We build linear axes for a large maker of packaging machines, which reopens our prices every year. We need a 400 W AC servo motor to drive these axes.

1. Output: 1.27 N·m lasting at 3000 rpm, 3.82 N·m in short peaks, 4500 rpm top speed. No holding brake.
2. Supply: our drive gives 200 V three-phase, 2.6 A lasting and 8 A peak. Leads end in Mini-Universal Mate-N-Lok plugs: four ways for power, nine for 5 V position signals.
3. Position: 2048 pulses per turn and an index, plus the magnetic pole position for a moment after power-up.
4. Shaft: plain, 14 h6, 30 mm long from the mounting face. Belts load it with 245 N radially, 25 mm out, and 74 N of thrust either way.
5. Mounting: 60 mm square flange, pilot 50 h7 and 3 mm high, four M5 socket screws on a 70 mm circle, driven from the motor's side. Our pilot bores may have sharp edges.
6. Room: within 60 x 60 mm except on the lead side, and at most 140 mm behind the mounting face. At most 2 kg with leads.
7. Surroundings: air of 0 to 40 °C, no fan, bolted to an aluminium plate of about 250 x 250 x 6 mm. Insulation class B (130 °C). IP55 except at the shaft and plugs.
8. Either lead must survive a 60 N pull.
9. Life: 20,000 hours at rated speed without regreasing. Our workshop must be able to replace the position sensor and its lead.
10. Volume and price: 20,000 a year at no more than EUR 80 each, with room for yearly reductions.

The maker should be an established motor firm with machining, presswork, winding, electronics assembly and painting, and suppliers of castings, forgings, extrusions, mouldings, sintered parts, gears, magnets and plating.

The designer's answer:

**1. Load cases**

- Power: 1.27 N·m x 314 rad/s = 400 W.
- Peak: 3.82 N·m, three times the rated torque.
- Belt: 245 N acts 31 mm ahead of the front bearing's centre, and the bearings stand 84.7 mm apart. The front one carries 245 x 115.7 / 84.7 = 335 N, the rear one 90 N.
- Heat: with no fan, all losses leave through the housing and the plate.

**2. Torque inside a 60 mm square**

A permanent-magnet rotor drives the shaft directly. The stator has twelve teeth, the rotor eight poles. Coils that span several teeth would overlap at the ends and could not be wound on single teeth. One coil per tooth stands only 5.6 mm beyond the iron.

The rotor is 26.4 mm across in a 27.2 mm bore, a gap of 0.4 mm. With 56 mm of iron, rated torque asks for 1.27 / (2π x 0.0132² x 0.056) = 21 kPa of shear at the rotor's surface, which suits NdFeB magnets in a self-cooled motor.

**3. Copper in the slots**

A closed core would be wound through its slot mouths. A needle needs a lane of 2.7 mm, and the slots average 5.7 mm wide, so 47% of the room would be lost. With the winding cold, copper loss at 2.6 A is 3 x 2.6² x 2.1 Ω = 43 W; with that much less copper it would be about 80 W.

The yoke is therefore sheared behind each slot, up to a 0.5 mm hinge at the rim. The welded stack opens out flat, which puts the lane outside the coils. Each tooth takes 52 turns of 0.55 mm wire. The price also favours this: a machine winds an open row of teeth, and one ring-shaped connection board replaces hand-made joints between 24 coil ends.

**4. Holding the stator and moving its heat**

The stack is 53.1 +0.06/-0.02 mm and the frame's bore 53 H6, so it is 0.061 to 0.160 mm tight. At 200 °C the frame grows 0.22 mm and drops over it. In service at 106 °C, aluminium outgrows steel by 53 x 12e-6 x 86 = 0.055 mm, so the loosest case keeps little grip. Epoxy cast round the winding also bonds it to the frame and carries heat from the coil ends.

**5. Rotor**

Two identical sintered cores carry sixteen bonded magnets. Their poles stand 3.75° off the keyway, and one core is turned end for end, so the rows are 7.5° apart. Cogging repeats every 15°, so its main component cancels. At the peak, the 2 x 2 x 20 key carries 3.82 / 0.007 = 546 N. A glass-fibre band closes the magnets in, and two brass rings are drilled for balance.

**6. Housing**

M5 screws on a 70 mm circle in a 60 mm square force a channel along each corner. Its 4.5 mm radius clears an 8.5 mm screw head.

A single deep casting loses: 1° of draft over the 75.5 mm frame is 1.3 mm a side to bore away. The frame is an extruded length of 6063-T6, with die-cast A380 flange, bracket and cover. In steel, the frame alone would add 0.38 kg and take the motor past 2 kg.

Four M3 tie bolts clamp flange, frame and bracket. At 1 N·m each pulls about 1 / (0.2 x 0.003) = 1.7 kN. Joint friction then holds about 30 N·m (4 x 1.7 kN x 0.15 x 30 mm), far above the peak.

**7. Shaft and bearings**

A 6202 sits in front and a 6001 behind, both shielded. Fixing the front one would let heat move the encoder disc by about 84.7 x 12e-6 x 86 = 0.09 mm. The rear one is fixed instead, by a screwed retainer, and the front ring slides against a wave washer of about 60 N.

The C45 shaft is weakest at the 13.4 mm run-out behind its collar, 74.2 mm from the rear bearing's centre: 90 x 74.2 / 235 mm³ = 28 MPa.

Fatigue life in front is (7600 / 335)³ million turns, about 65,000 h at 3000 rpm. Behind, 90 N radially with 74 + 60 N axially equals about 275 N: (5100 / 275)³ million turns, about 35,000 h.

**8. Encoder**

A resolver would need a converter to give pulses, so the encoder is optical. At a track radius of 14.5 mm, 2048 lines are 44 µm apart. The glass disc is centred to 0.005 mm on an aluminium hub. The sensor stands 0.6 mm away and accepts 0.2 to 1 mm, so no shims are needed.

A keyed hub would fix the pole angle through every keyway's error, and each degree is four electrical degrees. The hub therefore turns freely until its central screw is tightened. Slots in the carrier trim a further 3° either way.

**9. Leads and seals**

- Each power core has a sheath of coated glass braid, cast into the stator's epoxy at one end and into the outer sleeve's resin at the other. A pull bypasses the solder joints. At 60 N the sleeve's wall sees 60 / 11 mm² = 5.5 MPa.
- The encoder cable has a crimped ferrule, whose rim sits in a slot of the bracket. Nine cores end in a plug on the board.
- O-rings and bushes are HNBR, because the housing may pass 100 °C.

**Making, at 20,000 a year**

- Frame: extruded, bored, milled at the rear end. Notches and pockets open to that end.
- Flange, bracket, cover, carrier: die-cast with draft and machined at their seats.
- Laminations and retainer: stamped. Nameplate and hot-surface sign: die-cut. Slot liners: die-cut and folded hot.
- Shaft: turned and ground. Hub and balance rings: turned.
- Rotor cores: pressed and sintered, bores ground.
- Bobbin ends and bushes: moulded.
- Boards: FR4. Tie bolts: cold-headed and rolled.
- Bought: bearings, magnets, disc, sensor, emitter, connectors, seals, stock screws.

**Assembly**

1. Weld the stack, open it, fit liners, bobbin ends and pins, wind, roll up and weld the seam.
2. Drop the stator into the hot frame. Solder on the connection board and the finished power lead, screw down the earth lug, test, then pot.
3. Build and balance the rotor. Clamp the rear bearing in the bracket and press the pair onto the shaft.
4. Pass the rotor in from the rear, press on the front bearing, and add washer, flange and tie bolts.
5. Fit carrier, hub with disc, and board. Lock the rotor with direct current, turn the hub to the pole edge and tighten it.
6. Fit the encoder cable, cover, nameplate and hot-surface sign.

For service, four screws free the cover. The encoder cable and the emitter's wires unplug, and the board lifts off once its three screws are out. Replacing the disc, or the emitter beneath it, means setting the pole angle again.

**Check against the brief**

1. Torque: to be tested. Estimates are 1.33 and 3.9 N·m in the air gap, less 0.045 of drag: about 1% in hand at both points. That is too little to trust: the flux must be worked out at the limits of magnet and gap, and the stack lengthened if it falls short. Speed: to be tested; back voltage at 4500 rpm is 0.51 x 471 / √3 = 139 V of the 200 with the magnets hot and about a tenth more cold, and the winding's voltage drop comes on top. No brake is fitted.
2. Plugs: met, four and nine ways. Current: to be tested with the torque, at 2.6 A and 8 A.
3. Position signals: missed as yet. The disc has 2048 lines, index and pole tracks, but the board's circuit has still to be designed and then tested: the line driver, and the selector that sends the pole position after power-up. The model doesn't have them.
4. Shaft: met, 14 h6 x 30 mm. Tripled for the run-out's notch, 28 MPa of bending and the peak's 8 MPa of shear make √(84² + 3 x 24²) = 94 MPa; C45 endures about 250.
5. Mounting: met, 60 mm square with a pilot 50 h7 x 3 mm and four 5.5 mm holes on a 70 mm circle; an undercut at the pilot's root clears sharp bores.
6. Room: met, 124.5 of 140 mm long and 60 x 60 mm; only the lead side stands proud, by up to 5.7 mm at the encoder bush, with the leads beyond it. Mass: met, 1.7 of 2 kg with leads.
7. Heat: to be tested; the winding's hot spot is estimated at 119 °C. IP55: to be tested.
8. Pull: to be tested on both leads.
9. Life: to be tested. Fatigue life is ample, 35,000 h at the rear; grease at about 100 °C decides, so a high-temperature grease must be specified for both bearings and its life calculated. Sensor and lead replacement: met; the board and cable simply swap, the disc and emitter need the pole angle set again.
10. Price: not costed; pieces and labour have still to be priced against the EUR 80, and room for yearly reductions isn't shown. The extruded frame, open-wound core and connection board serve it.

Weak spots: the housing may reach 106 °C, too hot to touch; the stator's fit is slight when hot, and the grip of its hinged yoke has to be worked out against the peak torque before release; the power lead can only be changed with the stator; and the sensor's ratings must be checked against its data sheet.

Against burns, the frame carries a yellow hot-surface sign, 20 mm wide, between flange and nameplate. It sits on the lead side, the only one where its 0.2 mm may stand proud. The manual, not yet written, must tell the machine's builder to keep the motor out of reach. The hazard stays open until the buyer confirms that this can be done.

design.py (build123d, millimetres) builds the pieces and their assembly, and ends with product, the parts list, where each made piece names the folder of its shop programs. Its other words: bodies: what moves as one, the first standing still; joins: how the copies of a body hold; joints: a tree, each at 0 in the pose drawn; flexible: thin and springy; cables: drawn only; order: each copy with the way it comes from, and how far; show: about six seconds of the product at work; stands: false if it is held, hung or bolted down; mounted: what a wall, door or bench holds; in_place: wound, tied or threaded where it sits; yearly: how many are made in a year; spec: the ratings, loads, sizes and flows of such a product; drives: what moves each axis; tools: tool points with their payload; tolerances: datums, sizes and fits that matter, by piece. Part 1 of 2:

FILE: design.py
"""400 W AC servo motor on a 60 mm flange: 200 V, 2.6 A, 1.27 N m at 3000 rpm, 2048-line encoder.

Every piece has its z on the motor's axis, pointing to the rear, and the leads on its -x side.
A name that ends in _AT is a depth behind the mounting face.
"""
from functools import cache
from math import asin, atan2, cos, degrees, hypot, radians, sin, sqrt, tan

from build123d import *


# ---- Housing
SIDE = 60
HALF = SIDE / 2
FRAME_AT, BRACKET_AT, COVER_AT, END_AT = 11.5, 87, 91.5, 124.5
FRAME_L, BRACKET_L, COVER_L = BRACKET_AT - FRAME_AT, COVER_AT - BRACKET_AT, END_AT - COVER_AT
EAR_T, EAR_R = 6, 3.5
PILOT_D, PILOT_H = 50, 3  # 60 mm servo flange: pilot 50 h7
ROOT_DEPTH, ROOT_W, ROOT_RAMP = 0.2, 0.4, 0.6  # undercut at the pilot's root, after DIN 509 E
BOLT_CIRCLE, BOLT_HOLE = 70, 5.5  # 60 mm servo flange: four M5 bolts
BOLT_XY = BOLT_CIRCLE / 2 / sqrt(2)
CHANNEL_R, LIP_R = 4.5, 2  # corner channels, which clear an M5 socket head
SEAM = 0.3  # cast chamfer at each joint
PORT = (16, 25.75)  # a screw's way through the ribs beside the channels
RECESS_CORNER, RECESS_R, RECESS_DEPTH = (11.3, 21.7), 4, 6
COVER_EDGE_R = 0.8
LABEL_AT, LABEL_L, LABEL_W, LABEL_T, LABEL_R = 36.5, 21, 35, 0.2, 1.5
SIGN_AT, SIGN_SIDE = 13, 22  # the hot-surface sign, between flange and nameplate; its side runs to the sharp corners

# ---- Casting and fits
STOCK = 0.4  # machining stock on the die castings
SKIN_DRAFT, CORE_DRAFT, PIN_DRAFT = 1, 2, 3
CAST_R = 0.8
LEAD_IN = 0.5
SLIP = 0.03  # play of a spigot, taken off the spigot
SPIGOT_L = 3
FRONT_BORE, STATOR_D = 52, 53
CORD, GLAND_DEPTH, GLAND_L = 1, 0.8, 1.3  # O-rings at the spigots' roots
M3_CLEAR, M3_COUNTERBORE, M3_HEAD_H = 3.4, 5.8, 3.1
M25_CLEAR = 2.9
TIE_L, TIE_SHANK_D, TIE_THREAD_L, TIE_SOCKET_DEPTH = 85, 2.7, 12, 1.6
RIB_CORE_D = 4.2  # cored holes that lighten the ribs
COVER_SCREW_L, TIP_ROOM_D, TIP_ROOM_DEPTH = 32, 4, 1  # the screws' tips stand 0.5 through the bracket, in dimples of the frame
DOWEL_D, DOWEL_L, DOWEL_IN, DOWEL_TIGHT, DOWEL_DRILL_DEPTH = 2.5, 6, 3.5, 0.02, 4.5  # ISO 2338
FRAME_DOWEL, BRACKET_DOWEL_HOLE = (27.4, 11), 2.7  # clocks the bracket on the frame

# ---- Bearings
FRONT_BEARING, FRONT_RACE = (15, 35, 11), 21.4  # 6202: bore, outside, width; the inner ring's outside
REAR_BEARING, REAR_RACE = (12, 28, 8), 17.1  # 6001
BEARING_PROUD = 0.3  # of the bracket's hub, so that the retainer clamps even the narrowest ring
FRONT_BEARING_AT = FRAME_AT - FRONT_BEARING[2]
REAR_BEARING_AT = BRACKET_AT - BEARING_PROUD
WAVE_OD, WAVE_ID, WAVE_T, WAVE_GAP, WAVE_PRELOAD = 34, 28, 0.4, 1.25, 0.2  # free, it stands 1.05 over its gap; drawn 0.2 over
WASHER_AT = FRONT_BEARING_AT - WAVE_GAP
RETAINER_T, RETAINER_OD, RETAINER_ID, RETAINER_EAR_ANGLE, RETAINER_PLAY = 3, 32, 23, 36, 0.2  # its ears pilot in the bracket's spigot
RETAINER_SCREW_R, RETAINER_ANGLES, RETAINER_BOSS_D, M3_COUNTERSINK = 18.5, (120, 300), 8, 6.72  # ISO 10642

# ---- Flange, bracket and cover inside
FLANGE_HUB_D, FLANGE_RIM_ID, FLANGE_FLOOR, SHAFT_GAP = 40.6, 50, 2.5, 0.25
FLANGE_LEAD_DEPTH, FLANGE_CORE_DEPTH, TIE_THREAD_DEPTH, TIE_DRILL_DEPTH = 3, 8, 9, 9.8
BRACKET_HUB_D, BRACKET_RIM_ID, BRACKET_WEB, SPOKE_T = 34, 49, 3.5, 7.5
COVER_SPIGOT_L, DECK_D, DECK_H, CARRIER_PILOT_D, CARRIER_PILOT_H = 2.5, 51, 3, 20, 2
RELIEF_D, RELIEF_DEPTH = 24, 0.5
BOSS_D = 6
WEB_STEP = 4  # under the deck's flat
COVER_END_T, COVER_CORE_DEPTH, COVER_BULGE_R, COVER_BULGE_T = 2.5, 12, 6.5, 2

# ---- Stator
# A hinged core: the yoke is sheared through behind each slot, up to a thin hinge at the rim. The welded stack is slit along
# one row of hinges, opened out to a straight row of teeth, 13.6 apart, wound in layers with a lane of 2.7 for the needle,
# rolled up again round a mandrel and welded shut at that seam.
SLOTS = 12
LAMINATION_T, LAMINATIONS = 0.5, 112
STACK_AT, STACK_L = 18.5, LAMINATION_T * LAMINATIONS
STACK_END = STACK_AT + STACK_L
STATOR_BORE, STATOR_TIGHT = 27.2, 0.1  # shrunk in at 200 C
STATOR_LIMITS = [-0.02, 0.06]  # of the lamination's outside
TOOTH_W, TOOTH_ROOT, SLOT_BACK = 4.3, 14.5, 23.4  # root and back are measured along the tooth
SLOT_MOUTH, TIP_T = 2.2, 0.5
HINGE_T, HINGE_L, HINGE_SLOT_W, SHEAR_GAP = 0.5, 1.5, 0.6, 0.02
WELD_GROOVE_D, PEG_R, PEG_HOLE, PEG_PLAY, PEG_L = 1, 24.4, 1.3, 0.05, 2
LINER_T, LINER_PROUD, LINER_FLAP, LINER_BUTT, LINER_PLAY = 0.2, 2.3, 2.6, 0.1, 0.03  # every way from wire to iron is 2.5 long or more
SLOT_R = 2 * LINER_T
BAR_H, BAR_R, BOBBIN_DRAFT = 2.5, 0.5, 0.5
CHEEK_T, INNER_CHEEK_W, INNER_CHEEK_H, OUTER_CHEEK_W, OUTER_CHEEK_H = 0.8, 6, 4.4, 4.8, 5.9
BLOCK_R, BLOCK_W, BLOCK_H = 25.6, 11, 3.4  # the bobbin's terminal block
PIN_W, PIN_L, PIN_IN, PIN_POINT, PIN_ALONG, PIN_PITCH = 0.64, 6.5, 2.4, 0.2, 24.3, 7.2
PIN_D, PIN_SOCKET_D = PIN_W * sqrt(2), 0.82  # over its corners, which cut their own seats in the round hole
# 52 turns of 0.55 wire, 0.595 over its enamel, lie in five layers and take 72% of the coil's section
COIL_IN, COIL_OUT, COIL_GAP, COIL_BUILD = 14.8, 23.1, 0.25, 3.1  # along the tooth; to the middle of the slot; room for five layers where they cross
MAGNET_WIRE, WRAP_D, WRAP_L = 0.55, 1.9, 2  # each end is wrapped close round a square pin
LINK_BOARD_OD, LINK_BOARD_ID, LINK_BOARD_T = 52, 29, 1
LINK_BOARD_AT = STACK_END + OUTER_CHEEK_H
PIN_HOLE, PHASE_HOLE = 1.2, 1.1
PHASE_PADS = {"U": (21.8, 152), "V": (19.8, 163), "W": (17.8, 147)}  # radius, angle
POTTING_AT, POTTING_END, POTTING_PLAY, NOSE_D = 12, 83, 0.4, 49
HUMP_END, HUMP_ANGLES = 84.7, (143, 252)  # the resin stands higher over the four power cores
EARTH_R, EARTH_ANGLE, EARTH_AT, EARTH_POCKET_W = 29.8, 240, 81.7, 6.4  # the earth screw's pocket in a rib of the frame
EARTH_THREAD_DEPTH, EARTH_DRILL_DEPTH, EARTH_RIM_T = 6, 7, 1

# ---- Rotor
SHAFT_D, SHAFT_OUT = 14, 30  # 14 h6, without key
COLLAR_D, CORE_BORE, CORE_PLAY, RING_TIGHT = 18, 14, 0.02, 0.005  # the sintered cores are keyed and bonded, free of hoop stress
CORE_SEAT_D = CORE_BORE - CORE_PLAY
KEY_W, KEY_L, KEY_IN, KEY_OUT, KEY_PLAY = 2, 20, 1.2, 1, 0.05  # DIN 6885 A 2 x 2
CORE_LEAD_D, STUB_D, HUB_PLAY, SHAFT_END_AT = 13.8, 8, 0.005, 105
UNDERCUT_W, UNDERCUT_DEPTH = 1.6, 0.3  # run-outs for the grinding wheel
RING_UNDERCUT_W = 0.8  # the one under the front balance ring is narrow, and leaves the ring its seat
SHAFT_THREAD_DEPTH, SHAFT_DRILL_DEPTH, CENTRE_D = 7, 9, 4
POLES, ROW_SKEW, ROW_L = 8, 7.5, STACK_L / 2
CORE_D, RIB_W, RIB_H = 20, 0.8, 0.5
MAGNET_T, MAGNET_EDGE, MAGNET_PLAY, BAND_T = 3, 1.8, 0.05, 0.2
BALANCE_D, BALANCE_T, BALANCE_BORE = 24, 2, CORE_SEAT_D - 0.03

# ---- Encoder
CARRIER_AT = COVER_AT + COVER_SPIGOT_L + DECK_H
CARRIER_D, CARRIER_T, CARRIER_FLAT = 50, 2.5, 19.1
SHROUD_ID, SHROUD_WALL, SHROUD_H = 33.8, 2, 10.5
POST_R, POST_D, POST_H, POST_ANGLES, DOWEL_ANGLES = 21, 5.5, 12, (0, 120, 240), (30, 300)
POST_THREAD_DEPTH, POST_DRILL_DEPTH = 7.2, 8.2
CARRIER_SCREW_R, CARRIER_SCREW_ANGLES, CARRIER_SWING = 22, (90, 270), 3  # the hub is phased through any angle; the carrier trims the last degree
TRACK_R, OPTIC_ANGLE = 14.5, 60
EMITTER_D, EMITTER_L, EMITTER_RIM_D, EMITTER_RIM_T, EMITTER_PINS, EMITTER_PIN_L = 4.7, 5.5, 5.4, 0.4, 2.54, 1.4
TOWER_D, TOWER_H, EMITTER_HOLE, WIRE_WAY_W = 8, 7.5, 4.8, 5.8
HUB_AT = REAR_BEARING_AT + REAR_BEARING[2]
HUB_SLEEVE_D, HUB_FLANGE_D, HUB_FLANGE_T, HUB_SPIGOT_D, HUB_SPIGOT_L, HUB_END_GAP = 15, 18, 1.5, 12, 1.6, 0.5
HUB_NECK_D, HUB_END_AT, HUB_FLATS, HUB_FLATS_L, PULLER_D = 9, 115, 7, 3, 4  # the neck stands through the board, with flats for a 7 mm spanner
DISC_D, DISC_T, DISC_PLAY = 33, 1, 0.2  # the play is the room to centre its tracks on the hub's bore before the glue is cured
RECEIVER_W, RECEIVER_T, OPTIC_GAP = 5, 0.9, 0.6  # in parallel blue light the gap may be 0.2 to 1, so it needs no shims
BOARD_AT = CARRIER_AT + POST_H
DISC_AT = BOARD_AT - RECEIVER_T - OPTIC_GAP - DISC_T
BOARD_D, BOARD_T, BOARD_FLAT, BOARD_EYE, BOARD_HOLE, KEY_NOTCH_D = 48, 1.6, 17.5, 10, 2.9, 5
BOARD_DOWEL_HOLE, BOARD_DOWEL_SLOT = 2.55, 3.2
EMITTER_SOCKET_R, WIRE_NOTCH_R, WIRE_NOTCH_W = 18, 20, 4
SOCKET_RIM, SOCKET_L, SOCKET_H, SOCKET_X, SOCKET_PITCH = 5.25, 6.1, 2, -17, 1.5  # Molex Pico-Lock; the rim is its width beyond the outer ways
JACK_RIM, JACK_L, JACK_H, JACK_IN = 3.5, 6.7, 1.2, 4.7

# ---- Leads
POWER_NOTCH_W, POWER_NOTCH_L = 13, 6
POWER_BUSH_W, POWER_BUSH_L, POWER_BUSH_T = 15, 7, 2
CORE_WIRE_D, CORE_PITCH, CORES_AT, SLEEVE_D = 1.7, 3, 83, 7.5
CORE_BEND_R, CONDUCTOR_D, EARTH_WAY_R = 5.2, 0.9, 17.8
SHEATH_D, SHEATH_IN = 2.2, 9  # each power core's own sheath
MOUTH, MOUTH_TURN = (-81.5, -39, HALF), 30  # the sleeve's mouth, and its angle off the bush's axis
SLEEVE_BORE, ANCHOR_IN, ANCHOR_L, ANCHOR_CORES_R = 6.5, 2.5, 8, 1.8  # the resin that fills the sleeve behind its mouth
SIGNAL_NOTCH_W, SIGNAL_NOTCH_L = 7.8, 9.5
SIGNAL_BUSH_W, SIGNAL_BUSH_L, SIGNAL_BUSH_T = 9, 10.2, 1.2
SIGNAL_CABLE_D, SIGNAL_WIRE_D, SIGNAL_AT = 5.5, 0.8, 97
TAIL_D, TAIL_RIB_D, TAIL_RIBS, TAIL_PITCH = 7.1, 7.9, 3, 1.5
BUSH_SQUEEZE, BUSH_LIP_T, BUSH_LIP_L, SIGNAL_LIP_W = 0.5, 1, 3.3, 11  # with their tight holes the bushes are squeezed 16 and 24%
CORE_HOLE, SIGNAL_HOLE = 2, 5.2  # they seal the leads
FERRULE_X, FERRULE_D, FERRULE_L, FERRULE_BORE, FERRULE_RIM_D, FERRULE_RIM_T = -24.3, 6.2, 4.5, 5, 10.5, 0.4  # as crimped
FERRULE_SLOT_W, FERRULE_SLOT_L, FERRULE_PLAY = 2.5, 11, 0.25
LUG_D, LUG_T, LUG_L, BARREL_D, BARREL_L = 5.6, 0.7, 7.5, 2.6, 4
LOCK_WASHER_D, LOCK_WASHER_T, LUG_HOLE = 6, 0.4, 3.2  # DIN 6797 A for M3
PLUG_PITCH, PLUG_WALL, PLUG_L, PLUG_NOSE_L = 4.14, 0.75, 14, 9.7  # Mini-Universal Mate-N-Lok
POWER_PLUG_XY, SIGNAL_PLUG_XY = (-55, -178), (-12, -194)


# ---------------------------------------------------------------- shared sketches
def slope(angle):
    return tan(radians(angle))


def polar(r, angle):
    return r * cos(radians(angle)), r * sin(radians(angle))


def pinwheel(x, y):
    """A point and its three copies at quarter turns."""
    return [(x, y), (-y, x), (-x, -y), (y, -x)]


COVER_SCREWS = pinwheel(*PORT)
TIE_BOLTS = pinwheel(-PORT[0], PORT[1])
MOUNTING_HOLES = pinwheel(BOLT_XY, BOLT_XY)
RETAINER_SCREWS = [polar(RETAINER_SCREW_R, a) for a in RETAINER_ANGLES]
CARRIER_SCREWS = [polar(CARRIER_SCREW_R, a) for a in CARRIER_SCREW_ANGLES]
POSTS = [polar(POST_R, a) for a in POST_ANGLES]
DOWEL_POSTS = [polar(POST_R, a) for a in DOWEL_ANGLES]
EARTH = polar(EARTH_R, EARTH_ANGLE)
OPTIC = polar(TRACK_R, OPTIC_ANGLE)
TOOTH_ANGLES = [k * 360 / SLOTS for k in range(SLOTS)]
HALF_PITCH = 180 / SLOTS
BOBBIN_PINS = [(PIN_ALONG, side * PIN_PITCH / 2) for side in (1, -1)]  # the coil's start, its end
TIP_ROOMS = [xy for xy in COVER_SCREWS if (Vector(xy) - Vector(EARTH)).length > EARTH_POCKET_W]  # the fourth lies in the earth screw's pocket


def outline(corners, plane=Plane.XY):
    """A polygon; a corner's third number is its radius."""
    with BuildSketch(plane) as sketch:
        with BuildLine():
            Polyline(*[c[:2] for c in corners], close=True)
        make_face()
        for x, y, radius in (c for c in corners if len(c) == 3):
            fillet(sketch.vertices().sort_by_distance((x, y, 0))[0], radius)
    return sketch.sketch


def half_section(corners):
    """A polygon of (radius, z), to be revolved about Z."""
    return outline(corners, Plane.XZ)


def body_corners(inset=0):
    """The housing's section: a square with a channel along each corner."""
    flat, wall = HALF - inset, BOLT_XY - CHANNEL_R - inset
    corner = [(flat, wall, LIP_R - inset), (wall, wall, CHANNEL_R + inset), (wall, flat, LIP_R - inset)]
    return [(*pinwheel(x, y)[k], r) for k in range(4) for x, y, r in corner]


def body_sections(*levels):
    """The housing's section at each (z, inset), to be lofted."""
    return [outline(body_corners(inset), Plane.XY.offset(z)) for z, inset in levels]


def circles(places, z, d):
    with BuildSketch(Plane.XY.offset(z)) as sketch:
        with Locations(*places):
            Circle(d / 2)
    return sketch.sketch


def ring(outside, inside, z=0):
    with BuildSketch(Plane.XY.offset(z)) as sketch:
        Circle(outside / 2)
        Circle(inside / 2, mode=Mode.SUBTRACT)
    return sketch.sketch


def sector(r, start, end):
    """Corners of a wedge that covers a circle of radius r between two angles."""
    return [(0, 0), *[polar(2 * r, a) for a in (start, (start + end) / 2, end)]]


BASE = (Align.CENTER, Align.CENTER, Align.MIN)
TOP = (Align.CENTER, Align.CENTER, Align.MAX)
SWING_R = 43  # just beyond the flange's corners

# ---------------------------------------------------------------- flange
FLANGE_FRONT = [(SHAFT_D / 2 + SHAFT_GAP, -PILOT_H), (PILOT_D / 2 - LEAD_IN, -PILOT_H), (PILOT_D / 2, LEAD_IN - PILOT_H),
                (PILOT_D / 2, -ROOT_W - ROOT_RAMP), (PILOT_D / 2 - ROOT_DEPTH, -ROOT_W), (PILOT_D / 2 - ROOT_DEPTH, 0), (SWING_R, 0)]
FLANGE_SPIGOT_R = (FRONT_BORE - SLIP) / 2
FLANGE_REAR = [(SWING_R, FRAME_AT), (FLANGE_SPIGOT_R, FRAME_AT), (FLANGE_SPIGOT_R, FRAME_AT + SPIGOT_L - LEAD_IN),
               (FLANGE_SPIGOT_R - SEAM, FRAME_AT + SPIGOT_L), (FLANGE_HUB_D / 2, FRAME_AT + SPIGOT_L)]
FLANGE_BORE = [(FRONT_BEARING[1] / 2 + 2 * LEAD_IN, FRAME_AT + LEAD_IN), (FRONT_BEARING[1] / 2, FRAME_AT - LEAD_IN),
               (FRONT_BEARING[1] / 2, WASHER_AT), (SHAFT_D / 2 + SHAFT_GAP, WASHER_AT)]


def flange_casting():
    """Parts at the back of the ears."""
    front, seam, rear = -PILOT_H - STOCK, FRAME_AT + STOCK, FRAME_AT + SPIGOT_L + STOCK
    lean, pin = slope(CORE_DRAFT), slope(PIN_DRAFT)
    skin = (FRAME_AT - SEAM - EAR_T) * slope(SKIN_DRAFT)
    pilot, spigot, seat, eye = PILOT_D / 2 + STOCK, FRONT_BORE / 2 + STOCK, FRONT_BEARING[1] / 2 - STOCK, SHAFT_D / 2 - STOCK
    foot = spigot + 2 * CAST_R
    with BuildPart() as casting:
        with BuildSketch(Plane.XY.offset(EAR_T)):
            RectangleRounded(SIDE, SIDE, EAR_R)
        extrude(amount=-EAR_T - STOCK, taper=SKIN_DRAFT)
        loft(body_sections((EAR_T, 0), (FRAME_AT - SEAM, skin), (seam, skin + SEAM + STOCK)), ruled=True)
        revolve(half_section([(0, front), (pilot, front), (pilot + PILOT_H * pin, -STOCK, CAST_R), (foot, -STOCK),
                              (foot, seam), (spigot + SPIGOT_L * pin, seam, CAST_R), (spigot, rear), (0, rear)]), Axis.Z)
        # bearing seat, and the trough round its hub
        revolve(half_section([
            (0, front), (eye - PILOT_H * pin, front), (eye, WASHER_AT + STOCK),
            (seat - (FRAME_AT - WASHER_AT) * lean, WASHER_AT + STOCK, CAST_R), (seat, FRAME_AT), (FLANGE_HUB_D / 2, FRAME_AT),
            (FLANGE_HUB_D / 2 + (FRAME_AT - FLANGE_FLOOR) * pin, FLANGE_FLOOR, CAST_R),
            (FLANGE_RIM_ID / 2 - (rear - FLANGE_FLOOR) * pin, FLANGE_FLOOR, CAST_R), (FLANGE_RIM_ID / 2, rear), (0, rear)]), Axis.Z, mode=Mode.SUBTRACT)
        extrude(circles(COVER_SCREWS, seam, RIB_CORE_D), -FLANGE_CORE_DEPTH, taper=PIN_DRAFT, mode=Mode.SUBTRACT)
        extrude(circles(TIE_BOLTS, seam, RIB_CORE_D), -FLANGE_LEAD_DEPTH - STOCK, taper=PIN_DRAFT, mode=Mode.SUBTRACT)
    return casting.part


def make_flange():
    with BuildPart() as flange:
        add(flange_casting())
        revolve(half_section(FLANGE_FRONT + FLANGE_REAR + FLANGE_BORE), Axis.Z, mode=Mode.INTERSECT)
        with Locations(*[(x, y, EAR_T) for x, y in MOUNTING_HOLES]):
            Cylinder(BOLT_HOLE / 2, EAR_T, align=TOP, mode=Mode.SUBTRACT)
        with Locations(*[(x, y, FRAME_AT) for x, y in TIE_BOLTS]):
            Cylinder(3 / 2, TIE_DRILL_DEPTH, align=TOP, mode=Mode.SUBTRACT)  # M3
    return flange.part


# ---------------------------------------------------------------- frame
def gland(bore, z, inward):
    """The step at a bore's mouth that holds an O-ring, from the face inward."""
    r = bore / 2
    return [(r + GLAND_DEPTH + SEAM, z), (r + GLAND_DEPTH, z + inward * SEAM), (r + GLAND_DEPTH, z + inward * GLAND_L),
            (r + SEAM, z + inward * GLAND_L), (r, z + inward * (GLAND_L + SEAM))]


FRAME_REAR_GLAND, FRAME_FRONT_GLAND = gland(STATOR_D, FRAME_L, -1), gland(FRONT_BORE, 0, 1)
FRAME_SHOULDER = [(STATOR_D / 2, STACK_AT - FRAME_AT), (FRONT_BORE / 2, STACK_AT - FRAME_AT)]


def earth_pocket(z):
    """From the bore out to the earth screw"""
    with BuildSketch(Plane.XY.offset(z)) as pocket, PolarLocations(EARTH_R - LUG_L / 2, 1, EARTH_ANGLE):
        SlotCenterToCenter(LUG_L, EARTH_POCKET_W)
    return pocket.sketch


def make_frame():
    with BuildPart() as frame:
        with BuildSketch():
            add(outline(body_corners()))
            with Locations(*TIE_BOLTS):
                Circle(M3_CLEAR / 2, mode=Mode.SUBTRACT)
        extrude(amount=FRAME_L)
        revolve(half_section([(0, FRAME_L), *FRAME_REAR_GLAND, *FRAME_SHOULDER, *FRAME_FRONT_GLAND[::-1], (0, 0)]), Axis.Z, mode=Mode.SUBTRACT)
        with Locations((-HALF, 0, FRAME_L)):
            Box(HALF / 2, POWER_NOTCH_W, POWER_NOTCH_L, align=TOP, mode=Mode.SUBTRACT)
        extrude(earth_pocket(FRAME_L), EARTH_AT - BRACKET_AT, mode=Mode.SUBTRACT)
        with Locations((*EARTH, EARTH_AT - FRAME_AT)):
            Cylinder(3 / 2, EARTH_DRILL_DEPTH, align=TOP, mode=Mode.SUBTRACT)  # M3
        extrude(circles(TIP_ROOMS, FRAME_L, TIP_ROOM_D), -TIP_ROOM_DEPTH, mode=Mode.SUBTRACT)
        extrude(circles([FRAME_DOWEL], FRAME_L, DOWEL_D - DOWEL_TIGHT), -DOWEL_DRILL_DEPTH, mode=Mode.SUBTRACT)
    return frame.part


# ---------------------------------------------------------------- rear bracket
SPIGOT_R = (STATOR_D - SLIP) / 2
SHOULDER_Z, DECK_Z, SEAT_Z = BRACKET_L + COVER_SPIGOT_L, CARRIER_AT - BRACKET_AT, HUB_AT - BRACKET_AT
BRACKET_EYE_R, BRACKET_PILOT_R = HUB_SLEEVE_D / 2 + SHAFT_GAP, (CARRIER_PILOT_D - SLIP) / 2
BRACKET_FRONT = [(BRACKET_RIM_ID / 2, -SPIGOT_L), (SPIGOT_R - SEAM, -SPIGOT_L), (SPIGOT_R, LEAD_IN - SPIGOT_L), (SPIGOT_R, 0), (SWING_R, 0)]
BRACKET_REAR = [(SWING_R, BRACKET_L), (SPIGOT_R, BRACKET_L), (SPIGOT_R, SHOULDER_Z - LEAD_IN), (SPIGOT_R - SEAM, SHOULDER_Z), (SPIGOT_R - SEAM, DECK_Z),
                (BRACKET_PILOT_R, DECK_Z), (BRACKET_PILOT_R, DECK_Z + CARRIER_PILOT_H - SEAM), (BRACKET_PILOT_R - SEAM, DECK_Z + CARRIER_PILOT_H),
                (BRACKET_EYE_R, DECK_Z + CARRIER_PILOT_H)]
BRACKET_BORE = [(BRACKET_RIM_ID / 2, 0), (REAR_BEARING[1] / 2 + LEAD_IN, 0), (REAR_BEARING[1] / 2, LEAD_IN), (REAR_BEARING[1] / 2, SEAT_Z), (RELIEF_D / 2, SEAT_Z),
                (RELIEF_D / 2, SEAT_Z + RELIEF_DEPTH), (BRACKET_EYE_R, SEAT_Z + RELIEF_DEPTH)]

CROSSINGS = [(180, POWER_BUSH_W + 1), (EARTH_ANGLE, EARTH_POCKET_W)]  # angle, width
FERRULE_SLOT_X = FERRULE_X + FERRULE_SLOT_W / 2
FERRULE_RIM_Z, FERRULE_SLEEVE_Z = (SIGNAL_AT - d / 2 - FERRULE_PLAY - BRACKET_AT for d in (FERRULE_RIM_D, FERRULE_D))


def bracket_trough():
    """The cored room round the bearing's hub, less the bosses and spokes that stand in it."""
    front, floor, pin = -SPIGOT_L - STOCK, DECK_Z - BRACKET_WEB, slope(PIN_DRAFT)
    hub, rim, flare = BRACKET_HUB_D / 2, (BRACKET_RIM_ID - STOCK) / 2, (floor + STOCK) * pin
    with BuildPart() as trough:
        revolve(half_section([(0, front), (rim, front), (rim - (floor - front) * pin, floor, CAST_R), (hub + flare, floor, CAST_R), (hub, -STOCK), (0, -STOCK)]), Axis.Z)
        extrude(circles(RETAINER_SCREWS, floor, RETAINER_BOSS_D + 2 * flare), -STOCK - floor, taper=PIN_DRAFT, mode=Mode.SUBTRACT)
        # spokes for the carrier's screws
        for angle in CARRIER_SCREW_ANGLES:
            with BuildSketch(Plane.XY.offset(floor)):
                with PolarLocations((hub + rim) / 2, 1, angle):
                    Rectangle(rim - hub + BRACKET_WEB, BOSS_D + 2 * (SPOKE_T - BRACKET_WEB) * pin)
            extrude(amount=BRACKET_WEB - SPOKE_T, taper=PIN_DRAFT, mode=Mode.SUBTRACT)
        # the web steps forward under the deck's flat
        with BuildSketch(Plane.XY.offset(floor)), Locations((BRACKET_WEB - CARRIER_FLAT, 0)):
            Rectangle(HALF / 2, SIDE, align=(Align.MAX, Align.CENTER))
        extrude(amount=-WEB_STEP, taper=PIN_DRAFT, mode=Mode.SUBTRACT)
    return trough.part


def bracket_casting():
    """Parts just behind the frame's joint."""
    front, deck, rear, pin = -SPIGOT_L - STOCK, DECK_Z + STOCK, DECK_Z + CARRIER_PILOT_H + STOCK, slope(PIN_DRAFT)
    skin, flare = (BRACKET_L - 2 * SEAM) * slope(SKIN_DRAFT), SEAT_Z * pin
    spigot, pilot, seat, eye = STATOR_D / 2 + STOCK, CARRIER_PILOT_D / 2 + STOCK, REAR_BEARING[1] / 2 - STOCK, BRACKET_EYE_R - STOCK
    foot, hub = spigot + 2 * CAST_R, BRACKET_HUB_D / 2
    with BuildPart() as casting:
        loft(body_sections((-STOCK, SEAM + STOCK), (SEAM, 0), (BRACKET_L - SEAM, skin), (BRACKET_L + STOCK, skin + SEAM + STOCK)), ruled=True)
        revolve(half_section([(0, front), (spigot, front), (spigot + SPIGOT_L * pin, -STOCK, CAST_R), (foot, -STOCK), (foot, BRACKET_L + STOCK),
                              (spigot + COVER_SPIGOT_L * pin, BRACKET_L + STOCK, CAST_R), (spigot, SHOULDER_Z), (hub, SHOULDER_Z), (hub, deck),
                              (pilot + CARRIER_PILOT_H * pin, deck, CAST_R), (pilot, rear), (0, rear)]), Axis.Z)
        # the encoder's deck; its flat lets the cable in
        with BuildSketch(Plane.XY.offset(SHOULDER_Z)):
            Circle(DECK_D / 2)
            split(bisect_by=Plane.YZ.offset(-CARRIER_FLAT))
        extrude(amount=deck - SHOULDER_Z, taper=PIN_DRAFT)
        add(bracket_trough(), mode=Mode.SUBTRACT)
        # the spigot is cut back to its O-ring where the power cores and the earth lug cross it
        with BuildSketch(Plane.XY.offset(HUMP_END + POTTING_PLAY - BRACKET_AT)):
            for angle, width in CROSSINGS:
                with PolarLocations(SPIGOT_R, 1, angle):
                    Rectangle(HALF / 3, width + 2 * POTTING_PLAY)
        extrude(amount=-SPIGOT_L, taper=-PIN_DRAFT, mode=Mode.SUBTRACT)
        revolve(half_section([(0, -STOCK), (seat, -STOCK), (seat - flare, SEAT_Z - STOCK, CAST_R), (eye, SEAT_Z - STOCK), (eye - flare, rear), (0, rear)]), Axis.Z, mode=Mode.SUBTRACT)
    return casting.part


def make_bracket():
    with BuildPart() as bracket:
        add(bracket_casting())
        revolve(half_section(BRACKET_FRONT + BRACKET_REAR + BRACKET_BORE[::-1]), Axis.Z, mode=Mode.INTERSECT)
        with Locations(*[(x, y, BRACKET_L) for x, y in TIE_BOLTS]):
            CounterBoreHole(M3_CLEAR / 2, M3_COUNTERBORE / 2, M3_HEAD_H)
        with Locations(*COVER_SCREWS, *RETAINER_SCREWS):
            Hole(3 / 2)  # M3
        with Locations(*CARRIER_SCREWS):
            Hole(2.5 / 2)  # M2.5
        with Locations(FRAME_DOWEL):
            Hole(BRACKET_DOWEL_HOLE / 2)
        # the rim of the encoder cable's ferrule drops into a slot behind the spigot's wall
        with BuildSketch(Plane.XY.offset(FERRULE_RIM_Z)), Locations((FERRULE_SLOT_X, 0)):
            SlotOverall(FERRULE_SLOT_L, FERRULE_SLOT_W, rotation=90)
        extrude(amount=COVER_SPIGOT_L + 1, mode=Mode.SUBTRACT)
        with Locations((FERRULE_SLOT_X, 0, FERRULE_SLEEVE_Z)):
            Box(FERRULE_L, FERRULE_SLOT_W, 1, align=(Align.MAX, Align.CENTER, Align.MIN), mode=Mode.SUBTRACT)
    return bracket.part


# ---------------------------------------------------------------- encoder cover
COVER_ROOM_R = STATOR_D / 2 - STOCK
COVER_MOUTH = [*gland(STATOR_D, 0, 1), (STATOR_D / 2, SPIGOT_L), (STATOR_D / 2 - 1, SPIGOT_L + 1)]
RECESS_Z = COVER_L - RECESS_DEPTH


def cover_room():
    """The room for the encoder; its wall bulges round the screws' recesses."""
    floor = COVER_L - COVER_END_T
    with BuildPart() as room:
        revolve(half_section([(0, -STOCK), (COVER_ROOM_R, -STOCK), (COVER_ROOM_R - floor * slope(CORE_DRAFT), floor, 2 * CAST_R), (0, floor)]), Axis.Z)
        bulges = circles(pinwheel(*[c + RECESS_R for c in RECESS_CORNER]), floor, 2 * COVER_BULGE_R)
        extrude(bulges, RECESS_Z - COVER_BULGE_T - floor, taper=PIN_DRAFT, mode=Mode.SUBTRACT)
    return room.part


def cover_casting():
    """Parts at the mouth."""
    with BuildPart() as casting:
        loft(body_sections((-STOCK, SEAM + STOCK), (SEAM, 0), (COVER_L, (COVER_L - SEAM) * slope(SKIN_DRAFT))), ruled=True)
        fillet(casting.edges().group_by(Axis.Z)[-1], COVER_EDGE_R)
        add(cover_room(), mode=Mode.SUBTRACT)
        with BuildSketch(Plane.XY.offset(RECESS_Z)):
            with PolarLocations(0, 4), Locations(tuple(c + HALF / 4 for c in RECESS_CORNER)):
                RectangleRounded(HALF / 2, HALF / 2, RECESS_R)
        extrude(amount=RECESS_DEPTH, taper=-CORE_DRAFT, mode=Mode.SUBTRACT)
        extrude(circles(COVER_SCREWS + TIE_BOLTS, -STOCK, RIB_CORE_D), COVER_CORE_DEPTH, taper=SKIN_DRAFT, mode=Mode.SUBTRACT)
    return casting.part


def make_cover():
    with BuildPart() as cover:
        add(cover_casting())
        revolve(half_section([(0, -1), (SWING_R, -1), (SWING_R, 0), *COVER_MOUTH, (0, COVER_MOUTH[-1][1])]), Axis.Z, mode=Mode.SUBTRACT)
        with Locations(*COVER_SCREWS):
            Hole(M3_CLEAR / 2)
        with Locations((-HALF, 0, 0)):
            Box(HALF / 2, SIGNAL_NOTCH_W, SIGNAL_NOTCH_L, align=BASE, mode=Mode.SUBTRACT)
    return cover.part


def make_nameplate():
    with BuildPart() as plate:
        with BuildSketch():
            RectangleRounded(LABEL_L, LABEL_W, LABEL_R)
        extrude(amount=LABEL_T)
    return plate.part


def make_sign():
    """Hot-surface sign, ISO 7010 W017, with its point on +y; the black print isn't drawn"""
    foot = -SIGN_SIDE * slope(30) / 2
    with BuildPart() as sign:
        with BuildSketch():
            add(outline([(-SIGN_SIDE / 2, foot, LABEL_R), (SIGN_SIDE / 2, foot, LABEL_R), (0, -2 * foot, LABEL_R)]))
        extrude(amount=LABEL_T)
    return sign.part


# ---------------------------------------------------------------- stator
def beside_tooth(along, across):
    """A point measured from the tooth on the +y side of a slot that lies along +x."""
    c, s = polar(1, HALF_PITCH)
    return along * c + across * s, along * s - across * c


def both_sides(side):
    """Corners on +y, followed by their mirror images."""
    return side + [(x, -y, *r) for x, y, *r in side[::-1] if y]


def slot_middle(along, clear):
    """How far across a tooth lies the line that keeps so clear of the slot's middle."""
    return along * slope(HALF_PITCH) - clear / cos(radians(HALF_PITCH))


SLOT_HEEL, SLOT_TOE = beside_tooth(SLOT_BACK, TOOTH_W / 2), beside_tooth(TOOTH_ROOT, TOOTH_W / 2)
SLOT_LIP, SLOT_APEX = (STATOR_BORE / 2 + TIP_T, SLOT_MOUTH / 2), SLOT_BACK / cos(radians(HALF_PITCH))
SLOT = both_sides([(STATOR_BORE / 2 - 1, SLOT_MOUTH / 2), SLOT_LIP, (*SLOT_TOE, SLOT_R), (*SLOT_HEEL, SLOT_R), (SLOT_APEX, 0)])
HINGE_SLOT_R = (STATOR_D + STATOR_TIGHT - HINGE_SLOT_W) / 2 - HINGE_T


def make_lamination():
    """Twelve teeth, hinged to each other at the rim."""
    with BuildPart() as lamination:
        with BuildSketch():
            add(ring(STATOR_D + STATOR_TIGHT, STATOR_BORE))
            with PolarLocations(0, SLOTS, HALF_PITCH):
                add(outline(SLOT[::-1]), mode=Mode.SUBTRACT)
            with PolarLocations(HINGE_SLOT_R, SLOTS, HALF_PITCH):
                SlotOverall(HINGE_L, HINGE_SLOT_W, rotation=90, mode=Mode.SUBTRACT)
                Rectangle(HALF / 6, SHEAR_GAP, align=(Align.MAX, Align.CENTER), mode=Mode.SUBTRACT)
            with PolarLocations(STATOR_D / 2, SLOTS):
                Circle(WELD_GROOVE_D / 2, mode=Mode.SUBTRACT)
            with PolarLocations(PEG_R, SLOTS):
                Circle(PEG_HOLE / 2, mode=Mode.SUBTRACT)
        extrude(amount=LAMINATION_T)
    return lamination.part


def liner_line():
    """The outside of the film, from the end of its long flap round to the end of its short one."""
    inner, outer = (Vector(along, slot_middle(along, LINER_PLAY)) for along in (TOOTH_ROOT, SLOT_BACK))
    inward = (inner - outer).normalized()
    return [outer + inward * (LINER_FLAP + LINER_BUTT), inner, Vector(TOOTH_ROOT, TOOTH_W / 2), Vector(SLOT_BACK, TOOTH_W / 2), outer, outer + inward * LINER_FLAP]


def make_liner():
    """Film round one side of the coil on the tooth along +x. Its two flaps are folded shut after winding, and part the phases."""
    with BuildPart() as liner:
        with BuildSketch():
            with BuildLine():
                FilletPolyline(*liner_line(), radius=SLOT_R)
                offset(amount=LINER_T, side=Side.RIGHT)
            make_face()
        extrude(amount=STACK_L / 2 + LINER_PROUD, both=True)
    return liner.part


@cache
def make_bobbin_end():
    """It lies on an end of the tooth along +x, pegged to the stack, between the ends of two liners."""
    with BuildPart() as bobbin:
        with BuildSketch(Plane.YZ.offset(TOOTH_ROOT - CHEEK_T / 2)):
            add(outline([(TOOTH_W / 2, 0), (TOOTH_W / 2, BAR_H, BAR_R), (-TOOTH_W / 2, BAR_H, BAR_R), (-TOOTH_W / 2, 0)]))
        extrude(amount=SLOT_BACK - TOOTH_ROOT + CHEEK_T)
        with BuildSketch(), Locations((TOOTH_ROOT - CHEEK_T / 2, 0)):
            Rectangle(CHEEK_T, INNER_CHEEK_W)
        extrude(amount=INNER_CHEEK_H, taper=BOBBIN_DRAFT)
        with BuildSketch():
            Circle(BLOCK_R)
            with Locations((SLOT_BACK, 0)):
                Rectangle(BLOCK_W, BLOCK_W, align=(Align.MIN, Align.CENTER), mode=Mode.INTERSECT)
        extrude(amount=BLOCK_H, taper=BOBBIN_DRAFT)
        with BuildSketch(), Locations((SLOT_BACK + CHEEK_T / 2, 0)):
            Rectangle(CHEEK_T, OUTER_CHEEK_W)
        extrude(amount=OUTER_CHEEK_H, taper=BOBBIN_DRAFT)
        extrude(circles(BOBBIN_PINS, BLOCK_H, PIN_SOCKET_D), -PIN_IN, mode=Mode.SUBTRACT)
        extrude(circles([(PEG_R, 0)], 0, PEG_HOLE - PEG_PLAY), -PEG_L)
        chamfer(bobbin.edges().group_by(Axis.Z)[0], PIN_POINT)
    return bobbin.part


def make_pin():
    """Square, and pointed so that it finds its holes."""
    with BuildPart() as pin:
        Box(PIN_W, PIN_W, PIN_L, align=BASE)
        chamfer(pin.edges().filter_by(Axis.Z, reverse=True), PIN_POINT)
    return pin.part


COIL_W, COIL_L = TOOTH_W + 2 * LINER_T, STACK_L + 2 * BAR_H  # its inside


@cache
def coil_outside():
    """The room that a coil takes on the tooth along +x, with its two ends wrapped round the pins."""
    full = (COIL_W / 2 + COIL_BUILD - slot_middle(0, COIL_GAP)) / slope(HALF_PITCH)
    with BuildPart() as coil:
        for along in (COIL_IN, full, COIL_OUT):
            build = slot_middle(min(along, full), COIL_GAP) - COIL_W / 2
            with BuildSketch(Plane.YZ.offset(along)), Locations((0, STACK_L / 2)):
                RectangleRounded(COIL_W + 2 * build, COIL_L + 2 * build, build + LINER_T)
        loft(ruled=True)
        extrude(circles(BOBBIN_PINS, STACK_L + BLOCK_H, WRAP_D), WRAP_L)
        with BuildSketch(Plane.YZ.offset(PIN_ALONG)), Locations(*[(y, STACK_L + BLOCK_H + MAGNET_WIRE) for _, y in BOBBIN_PINS]):
            Circle(MAGNET_WIRE / 2)
        extrude(amount=COIL_OUT - PIN_ALONG - MAGNET_WIRE)
    return coil.part


def make_coil():
    """52 turns, drawn as one solid"""
    with BuildPart() as coil:
        add(coil_outside())
        with BuildSketch(Plane.YZ.offset(COIL_IN)), Locations((0, STACK_L / 2)):
            Rectangle(COIL_W, COIL_L)
        extrude(amount=COIL_OUT - COIL_IN, mode=Mode.SUBTRACT)
        extrude(circles(BOBBIN_PINS, STACK_L + BLOCK_H, PIN_D), WRAP_L, mode=Mode.SUBTRACT)
    return coil.part


CORE_PLACES = {name: (1.5 - k) * CORE_PITCH for k, name in enumerate(("U", "V", "W", "earth"))}


@cache
def core_path(name):
    """A power core's way through the resin, which anchors it: in from the bush, round a bend and along the board to its pad or lug."""
    y, side = CORE_PLACES[name], -1 if name == "earth" else 1
    r, end = PHASE_PADS.get(name, (EARTH_WAY_R, EARTH_ANGLE - degrees(asin(CORE_BEND_R / (EARTH_WAY_R + CORE_BEND_R)))))
    centre_y = y + side * CORE_BEND_R
    centre_x = -sqrt((r + CORE_BEND_R) ** 2 - centre_y ** 2)
    start = degrees(atan2(centre_y, centre_x)) % 360
    with BuildLine() as path:
        last = Line((-HALF, y), (centre_x, y))
        last = JernArc(last @ 1, last % 1, CORE_BEND_R, start - 180 + side * 90)
        last = JernArc(last @ 1, last % 1, r, end - start)
        if name == "earth":
            last = JernArc(last @ 1, last % 1, CORE_BEND_R, EARTH_ANGLE - end - 90)
            PolarLine(last @ 1, BARREL_L / 2, EARTH_ANGLE)
    return Pos(0, 0, CORES_AT) * path.wire()


def buried_path(name):
    """The stretch of that way which the core's sheath covers."""
    return core_path(name).trim(0, SHEATH_IN / core_path(name).length)


def potting_room():
    """What the frame and the mould's mandrel and plugs leave open; the rear plug carries the O-ring's step across the earth screw's pocket."""
    bore, wall, step = STATOR_BORE / 2, STATOR_D / 2, FRAME_AT + SPIGOT_L + POTTING_PLAY
    with BuildPart() as room:
        revolve(half_section([(bore, POTTING_AT), (NOSE_D / 2, POTTING_AT), (NOSE_D / 2, step), (FRONT_BORE / 2, step), (FRONT_BORE / 2, STACK_AT), (bore, STACK_AT)]), Axis.Z)
        extrude(ring(STATOR_D, STATOR_BORE, STACK_END), POTTING_END - STACK_END)
        with BuildSketch(Plane.XY.offset(STACK_AT)):
            with PolarLocations(0, SLOTS, HALF_PITCH):
                add(outline(both_sides([(bore - 1, SLOT_MOUTH / 2), SLOT_LIP, SLOT_TOE, (TOOTH_ROOT / cos(radians(HALF_PITCH)), 0)])[::-1]))
            Circle(bore, mode=Mode.SUBTRACT)
        extrude(amount=STACK_L)
        with BuildSketch(Plane.XY.offset(POTTING_END)):
            Circle(BRACKET_RIM_ID / 2 - POTTING_PLAY)
            for angle, width in CROSSINGS:
                with PolarLocations(wall, 1, angle):
                    Rectangle(HALF / 3, width)
            add(ring(STATOR_D, RETAINER_OD + 2 * POTTING_PLAY), mode=Mode.INTERSECT)
            add(outline(sector(wall, *HUMP_ANGLES)), mode=Mode.INTERSECT)
        extrude(amount=HUMP_END - POTTING_END)
        extrude(earth_pocket(EARTH_AT), BRACKET_AT - EARTH_AT)
        revolve(half_section([(0, BRACKET_AT), *gland(STATOR_D, BRACKET_AT, -1), (wall, HUMP_END), (0, HUMP_END)]), Axis.Z, mode=Mode.SUBTRACT)
        extrude(ring(2 * SWING_R, STATOR_D + 2 * (GLAND_DEPTH + EARTH_RIM_T), BRACKET_AT), -TIP_ROOM_DEPTH, mode=Mode.SUBTRACT)
    return room.part

def make_resin():
    """Epoxy, cast under vacuum in the frame after all soldering: it buries the coil ends, the board, the joints, the earth screw and the leads' ends.
    What soaks into the liners and between the turns isn't drawn"""
    with BuildPart() as resin:
        add(potting_room())
        with BuildSketch(Plane.XY.offset(STACK_AT - LINER_PROUD)):
            RegularPolygon(SLOT_BACK, SLOTS, major_radius=False, rotation=HALF_PITCH)
            RegularPolygon(TOOTH_ROOT, SLOTS, major_radius=False, rotation=HALF_PITCH, mode=Mode.SUBTRACT)
        extrude(amount=STACK_L + 2 * LINER_PROUD, mode=Mode.SUBTRACT)
        with PolarLocations(0, SLOTS):
            with Locations(Pos(0, 0, STACK_AT) * Rot(180, 0, 0), Pos(0, 0, STACK_END)):
                add(make_bobbin_end(), mode=Mode.SUBTRACT)
            with Locations((0, 0, STACK_AT)):
                add(coil_outside(), mode=Mode.SUBTRACT)
            with Locations(*[(x, y, STACK_END + BLOCK_H - PIN_IN) for x, y in BOBBIN_PINS]):
                Cylinder(PIN_D / 2, PIN_L, align=BASE, mode=Mode.SUBTRACT)
        extrude(circles(STATOR_PINS, STACK_AT - BLOCK_H, PIN_D), PIN_IN, mode=Mode.SUBTRACT)
        extrude(ring(LINK_BOARD_OD, LINK_BOARD_ID, LINK_BOARD_AT), LINK_BOARD_T, mode=Mode.SUBTRACT)
        with Locations((0, 0, BRACKET_AT)):
            add(bush_lip(), mode=Mode.SUBTRACT)
        with Locations(Pos(*EARTH, EARTH_AT) * Rot(0, 0, EARTH_ANGLE)):
            Cylinder(LOCK_WASHER_D / 2, LUG_T + LOCK_WASHER_T + PAN_HEAD_H, align=BASE, mode=Mode.SUBTRACT)
            Box(LUG_L, BARREL_D, BARREL_D, align=(Align.MAX, Align.CENTER, Align.MIN), mode=Mode.SUBTRACT)
        for name in CORE_PLACES:
            for d, path in ((SHEATH_D, buried_path(name)), (CORE_WIRE_D, core_path(name))):
                with BuildSketch(Plane(path @ 0, z_dir=(1, 0, 0))):
                    Circle(d / 2)
                sweep(path=path, mode=Mode.SUBTRACT)
        extrude(circles([polar(*pad) for pad in PHASE_PADS.values()], LINK_BOARD_AT, PHASE_HOLE), CORES_AT + LEAD_IN - LINK_BOARD_AT, mode=Mode.SUBTRACT)
    return resin.part


STATOR_PINS = [polar(hypot(x, y), a + degrees(atan2(y, x))) for a in TOOTH_ANGLES for x, y in BOBBIN_PINS]


def make_link_board():
    """It drops over the pins onto the bobbins' cheeks, clear of the frame's bore."""
    with BuildPart() as board:
        with BuildSketch():
            add(ring(LINK_BOARD_OD, LINK_BOARD_ID))
            with Locations(*STATOR_PINS):
                Circle(PIN_HOLE / 2, mode=Mode.SUBTRACT)
            with Locations(*[polar(*pad) for pad in PHASE_PADS.values()]):
                Circle(PHASE_HOLE / 2, mode=Mode.SUBTRACT)
        extrude(amount=LINK_BOARD_T)
    return board.part


# ---------------------------------------------------------------- rotor
COLLAR_END = STACK_AT - BALANCE_T
CORE_SEAT_END = STACK_END + BALANCE_T + 1
KEY_AT, KEY_R = STACK_AT + ROW_L, CORE_SEAT_D / 2 - KEY_IN
ROW_TURNS = (-ROW_SKEW / 2, ROW_SKEW / 2)  # from the key to a pole's middle
STUB_AT = HUB_AT - SEAM
# Ground seats: diameter, from, to
SHAFT_SEATS = [(SHAFT_D, -SHAFT_OUT, 0), (FRONT_BEARING[0] + RING_TIGHT, 0, FRAME_AT), (CORE_SEAT_D, COLLAR_END, CORE_SEAT_END + LEAD_IN),
               (REAR_BEARING[0] + RING_TIGHT, REAR_BEARING_AT, STUB_AT), (STUB_D - HUB_PLAY, STUB_AT, SHAFT_END_AT)]


def shaft_profile(stock=0):
    """The shaft from its tip to its rear end, with grinding stock on the seats."""
    out, front, core, rear, stub = (seat[0] / 2 + stock for seat in SHAFT_SEATS)
    collar, lead = COLLAR_D / 2, CORE_LEAD_D / 2
    return [(out - stock - LEAD_IN, -SHAFT_OUT), (out, LEAD_IN + stock - SHAFT_OUT), (out, 0), (front, front - out), (front, FRAME_AT),
            (collar, FRAME_AT), (collar, COLLAR_END), (core, COLLAR_END), (core, CORE_SEAT_END - stock), (lead, CORE_SEAT_END + LEAD_IN), (lead, REAR_BEARING_AT),
            (rear, REAR_BEARING_AT), (rear, STUB_AT - SEAM - stock), (rear - stock - SEAM, STUB_AT), (stub, STUB_AT),
            (stub, SHAFT_END_AT - LEAD_IN - stock), (stub - stock - LEAD_IN, SHAFT_END_AT)]


# Run-outs: root radius, where each begins, and its width
UNDERCUTS = [(SHAFT_SEATS[k][0] / 2 - UNDERCUT_DEPTH, z, RING_UNDERCUT_W if z == COLLAR_END else UNDERCUT_W) for k, z in
             enumerate((-UNDERCUT_W, FRAME_AT - UNDERCUT_W, COLLAR_END, REAR_BEARING_AT, STUB_AT))]


def make_shaft():
    with BuildPart() as shaft:
        centre = [(0, CENTRE_D / 2 / slope(30) - SHAFT_OUT), (CENTRE_D / 2, -SHAFT_OUT)]
        rear_centre = [(CENTRE_D / 2, SHAFT_END_AT), (0, SHAFT_END_AT - CENTRE_D / 2 / slope(30))]
        revolve(half_section(centre + shaft_profile() + rear_centre), Axis.Z)
        for root, z, width in UNDERCUTS:
            extrude(ring(COLLAR_D + 1, 2 * root, z), width, mode=Mode.SUBTRACT)
        with Locations((0, 0, SHAFT_END_AT)):
            Cylinder(3 / 2, SHAFT_DRILL_DEPTH, align=TOP, mode=Mode.SUBTRACT)  # M3
        with Locations((0, 0, KEY_AT)):
            add(make_key(), mode=Mode.SUBTRACT)
    return shaft.part


def make_key():
    """It lies on +x of the shaft, half in each core"""
    with BuildPart() as key:
        with BuildSketch(Plane.YZ.offset(KEY_R)):
            SlotOverall(KEY_L, KEY_W, rotation=90)
        extrude(amount=KEY_W)
    return key.part


def core_face():
    """The rotor core's outside, with a locating rib between each two magnets"""
    with BuildSketch() as face:
        Circle(CORE_D / 2)
        with PolarLocations(CORE_D / 2, POLES, 180 / POLES + ROW_TURNS[0]):
            Rectangle(2 * RIB_H, RIB_W)
    return face.sketch


def keyways():
    """Two, facing each other for balance"""
    with BuildSketch() as ways:
        RectangleRounded(CORE_BORE + 2 * KEY_OUT, KEY_W + KEY_PLAY, 0.2)
    return ways.sketch


def make_rotor_core():
    """Its poles stand half the skew off the keyway, so the second core, turned end for end, stands the whole skew off the first."""
    with BuildPart() as core:
        extrude(core_face(), ROW_L)
        Hole(CORE_BORE / 2)
        chamfer([e for e in core.edges().filter_by(GeomType.CIRCLE) if e.radius < CORE_D / 2 - 1], LEAD_IN)
        extrude(keyways(), ROW_L, mode=Mode.SUBTRACT)
    return core.part


def magnet_face():
    """A bread-loaf pole on +x: its thin edges make the field a sine"""
    r = CORE_D / 2
    side = Rot(0, 0, 180 / POLES) * Pos(0, -RIB_W / 2 - MAGNET_PLAY)
    foot = sqrt(r ** 2 - (RIB_W / 2 + MAGNET_PLAY) ** 2)
    (x0, y0, _), (x1, y1, _) = ((side * Pos(along, 0)).position for along in (foot, foot + MAGNET_EDGE))
    with BuildSketch() as face:
        with BuildLine():
            ThreePointArc((x0, y0), (r, 0), (x0, -y0))
            Line((x0, -y0), (x1, -y1))
            ThreePointArc((x1, -y1), (r + MAGNET_T, 0), (x1, y1))
            Line((x1, y1), (x0, y0))
        make_face()
    return face.sketch


def make_magnet():
    with BuildPart() as magnet:
        extrude(magnet_face(), ROW_L, dir=(0, 0, 1))
    return magnet.part


def make_band():
    """Wet-wound over both rows; its resin fills the valleys between the poles"""
    with BuildPart() as band:
        for row in range(2):
            with BuildSketch(Plane.XY.offset(row * ROW_L)):
                add(ring(CORE_D + 2 * (MAGNET_T + BAND_T), CORE_D + 2 * RIB_H + MAGNET_PLAY))
                with PolarLocations(0, POLES, ROW_TURNS[row]):
                    add(magnet_face(), mode=Mode.SUBTRACT)
            extrude(amount=ROW_L)
    return band.part


def make_balance_ring():
    with BuildPart() as balance:
        extrude(ring(BALANCE_D, BALANCE_BORE), BALANCE_T)
        chamfer(balance.edges().filter_by(GeomType.CIRCLE).group_by(Axis.Z)[-1], SEAM)
    return balance.part


# ---------------------------------------------------------------- bearings
def ball_row(bearing, play=0):
    """The room that the balls sweep."""
    bore, outside, width = bearing
    return Pos(0, 0, width / 2) * Torus((bore + outside) / 4, 0.15 * (outside - bore) - play, mode=Mode.PRIVATE)


def make_inner_ring(bearing, race):
    with BuildPart() as inner:
        extrude(ring(race, bearing[0]), bearing[2])
        add(ball_row(bearing), mode=Mode.SUBTRACT)
    return inner.part


def make_outer_ring(bearing, race):
    """With the balls and shields, in one solid"""
    with BuildPart() as outer:
        extrude(ring(bearing[1], race + 0.5), bearing[2])
        chamfer(outer.edges().filter_by(GeomType.CIRCLE).group_by(SortBy.RADIUS)[-1], 0.3)
        add(ball_row(bearing, 0.02))
    return outer.part


def make_wave_washer():
    """Three waves, drawn into the ring and the floor that it presses."""
    rise = (WAVE_GAP + WAVE_PRELOAD - WAVE_T) / 2
    rims = [Spline(*[(*polar(d / 2, a), rise * (1 + cos(radians(3 * a))) - WAVE_PRELOAD / 2) for a in range(0, 360, 10)], periodic=True) for d in (WAVE_ID, WAVE_OD)]
    with BuildPart() as washer:
        extrude(Face.make_surface_from_curves(*[rim.edge() for rim in rims]), WAVE_T, dir=(0, 0, 1))
    return washer.part


def retainer_face():
    tip = (BRACKET_RIM_ID - RETAINER_PLAY) / 2
    with BuildSketch() as face:
        with PolarLocations(0, 2):
            add(outline(sector(tip, -RETAINER_EAR_ANGLE / 2, RETAINER_EAR_ANGLE / 2)))
        Circle(RETAINER_OD / 2)
        Circle(tip, mode=Mode.INTERSECT)
        fillet([v for v in vertices() if abs(v.Y) > 1], RETAINER_T / 2)
    return face.sketch


def make_retainer():
    """It clamps the rear bearing's outer ring in the bracket; z = 0 lies on the ring."""
    with BuildPart() as retainer:
        extrude(retainer_face(), RETAINER_T)
        Hole(RETAINER_ID / 2)
        with Locations((0, 0, RETAINER_T)), GridLocations(2 * RETAINER_SCREW_R, 0, 2, 1):
            CounterSinkHole(M3_CLEAR / 2, M3_COUNTERSINK / 2, counter_sink_angle=90)
    return retainer.part


# ---------------------------------------------------------------- encoder
def carrier_casting():
    """Parts on top of the base ring."""
    shroud, lean = SHROUD_ID / 2, (SHROUD_H - CARRIER_T) * slope(CORE_DRAFT)
    post_l = POST_H + STOCK - CARRIER_T
    with BuildPart() as casting:
        with BuildSketch(Plane.XY.offset(CARRIER_T)):
            Circle(CARRIER_D / 2)
            split(bisect_by=Plane.YZ.offset(-CARRIER_FLAT))
        extrude(amount=-CARRIER_T - STOCK, taper=CORE_DRAFT)
        with BuildSketch(Plane.XY.offset(CARRIER_T)) as openings:
            Circle(CARRIER_PILOT_D / 2 - STOCK)
            with PolarLocations(TRACK_R + CARRIER_D / 4, 1, OPTIC_ANGLE):
                SlotCenterToCenter(CARRIER_D / 2, WIRE_WAY_W)
            for angle in CARRIER_SCREW_ANGLES:
                with PolarLocations(CARRIER_SCREW_R, 1, angle):
                    SlotCenterToCenter(2 * CARRIER_SCREW_R * sin(radians(CARRIER_SWING)), M25_CLEAR, rotation=90)
        extrude(amount=-CARRIER_T - STOCK, taper=-PIN_DRAFT, mode=Mode.SUBTRACT)
        revolve(half_section([(shroud, CARRIER_T), (shroud + SHROUD_WALL, CARRIER_T), (shroud + SHROUD_WALL - lean, SHROUD_H), (shroud + lean, SHROUD_H)]), Axis.Z)
        extrude(circles(POSTS + DOWEL_POSTS, CARRIER_T, POST_D + 2 * post_l * slope(CORE_DRAFT)), post_l, taper=CORE_DRAFT)
        extrude(circles([OPTIC], CARRIER_T, TOWER_D), TOWER_H - CARRIER_T, taper=CORE_DRAFT)
        extrude(circles([OPTIC], TOWER_H, EMITTER_D - STOCK), CARRIER_T - TOWER_H, taper=PIN_DRAFT, mode=Mode.SUBTRACT)
    return casting.part


def make_carrier():
    bore = CARRIER_PILOT_D / 2
    with BuildPart() as carrier:
        add(carrier_casting())
        revolve(half_section([(bore + LEAD_IN, 0), (CARRIER_D, 0), (CARRIER_D, POST_H), (bore, POST_H), (bore, LEAD_IN)]), Axis.Z, mode=Mode.INTERSECT)
        with Locations(OPTIC):
            Hole(EMITTER_HOLE / 2)
        with Locations(*[(x, y, POST_H) for x, y in POSTS]):
            Cylinder(2.5 / 2, POST_DRILL_DEPTH, align=TOP, mode=Mode.SUBTRACT)  # M2.5
        extrude(circles(DOWEL_POSTS, POST_H, DOWEL_D - DOWEL_TIGHT), -DOWEL_DRILL_DEPTH, mode=Mode.SUBTRACT)
    return carrier.part


HUB_L, HUB_SEAT, HUB_FLOOR = HUB_END_AT - HUB_AT, DISC_AT - HUB_AT, SHAFT_END_AT + HUB_END_GAP - HUB_AT
HUB_STEP = HUB_SEAT + HUB_SPIGOT_L
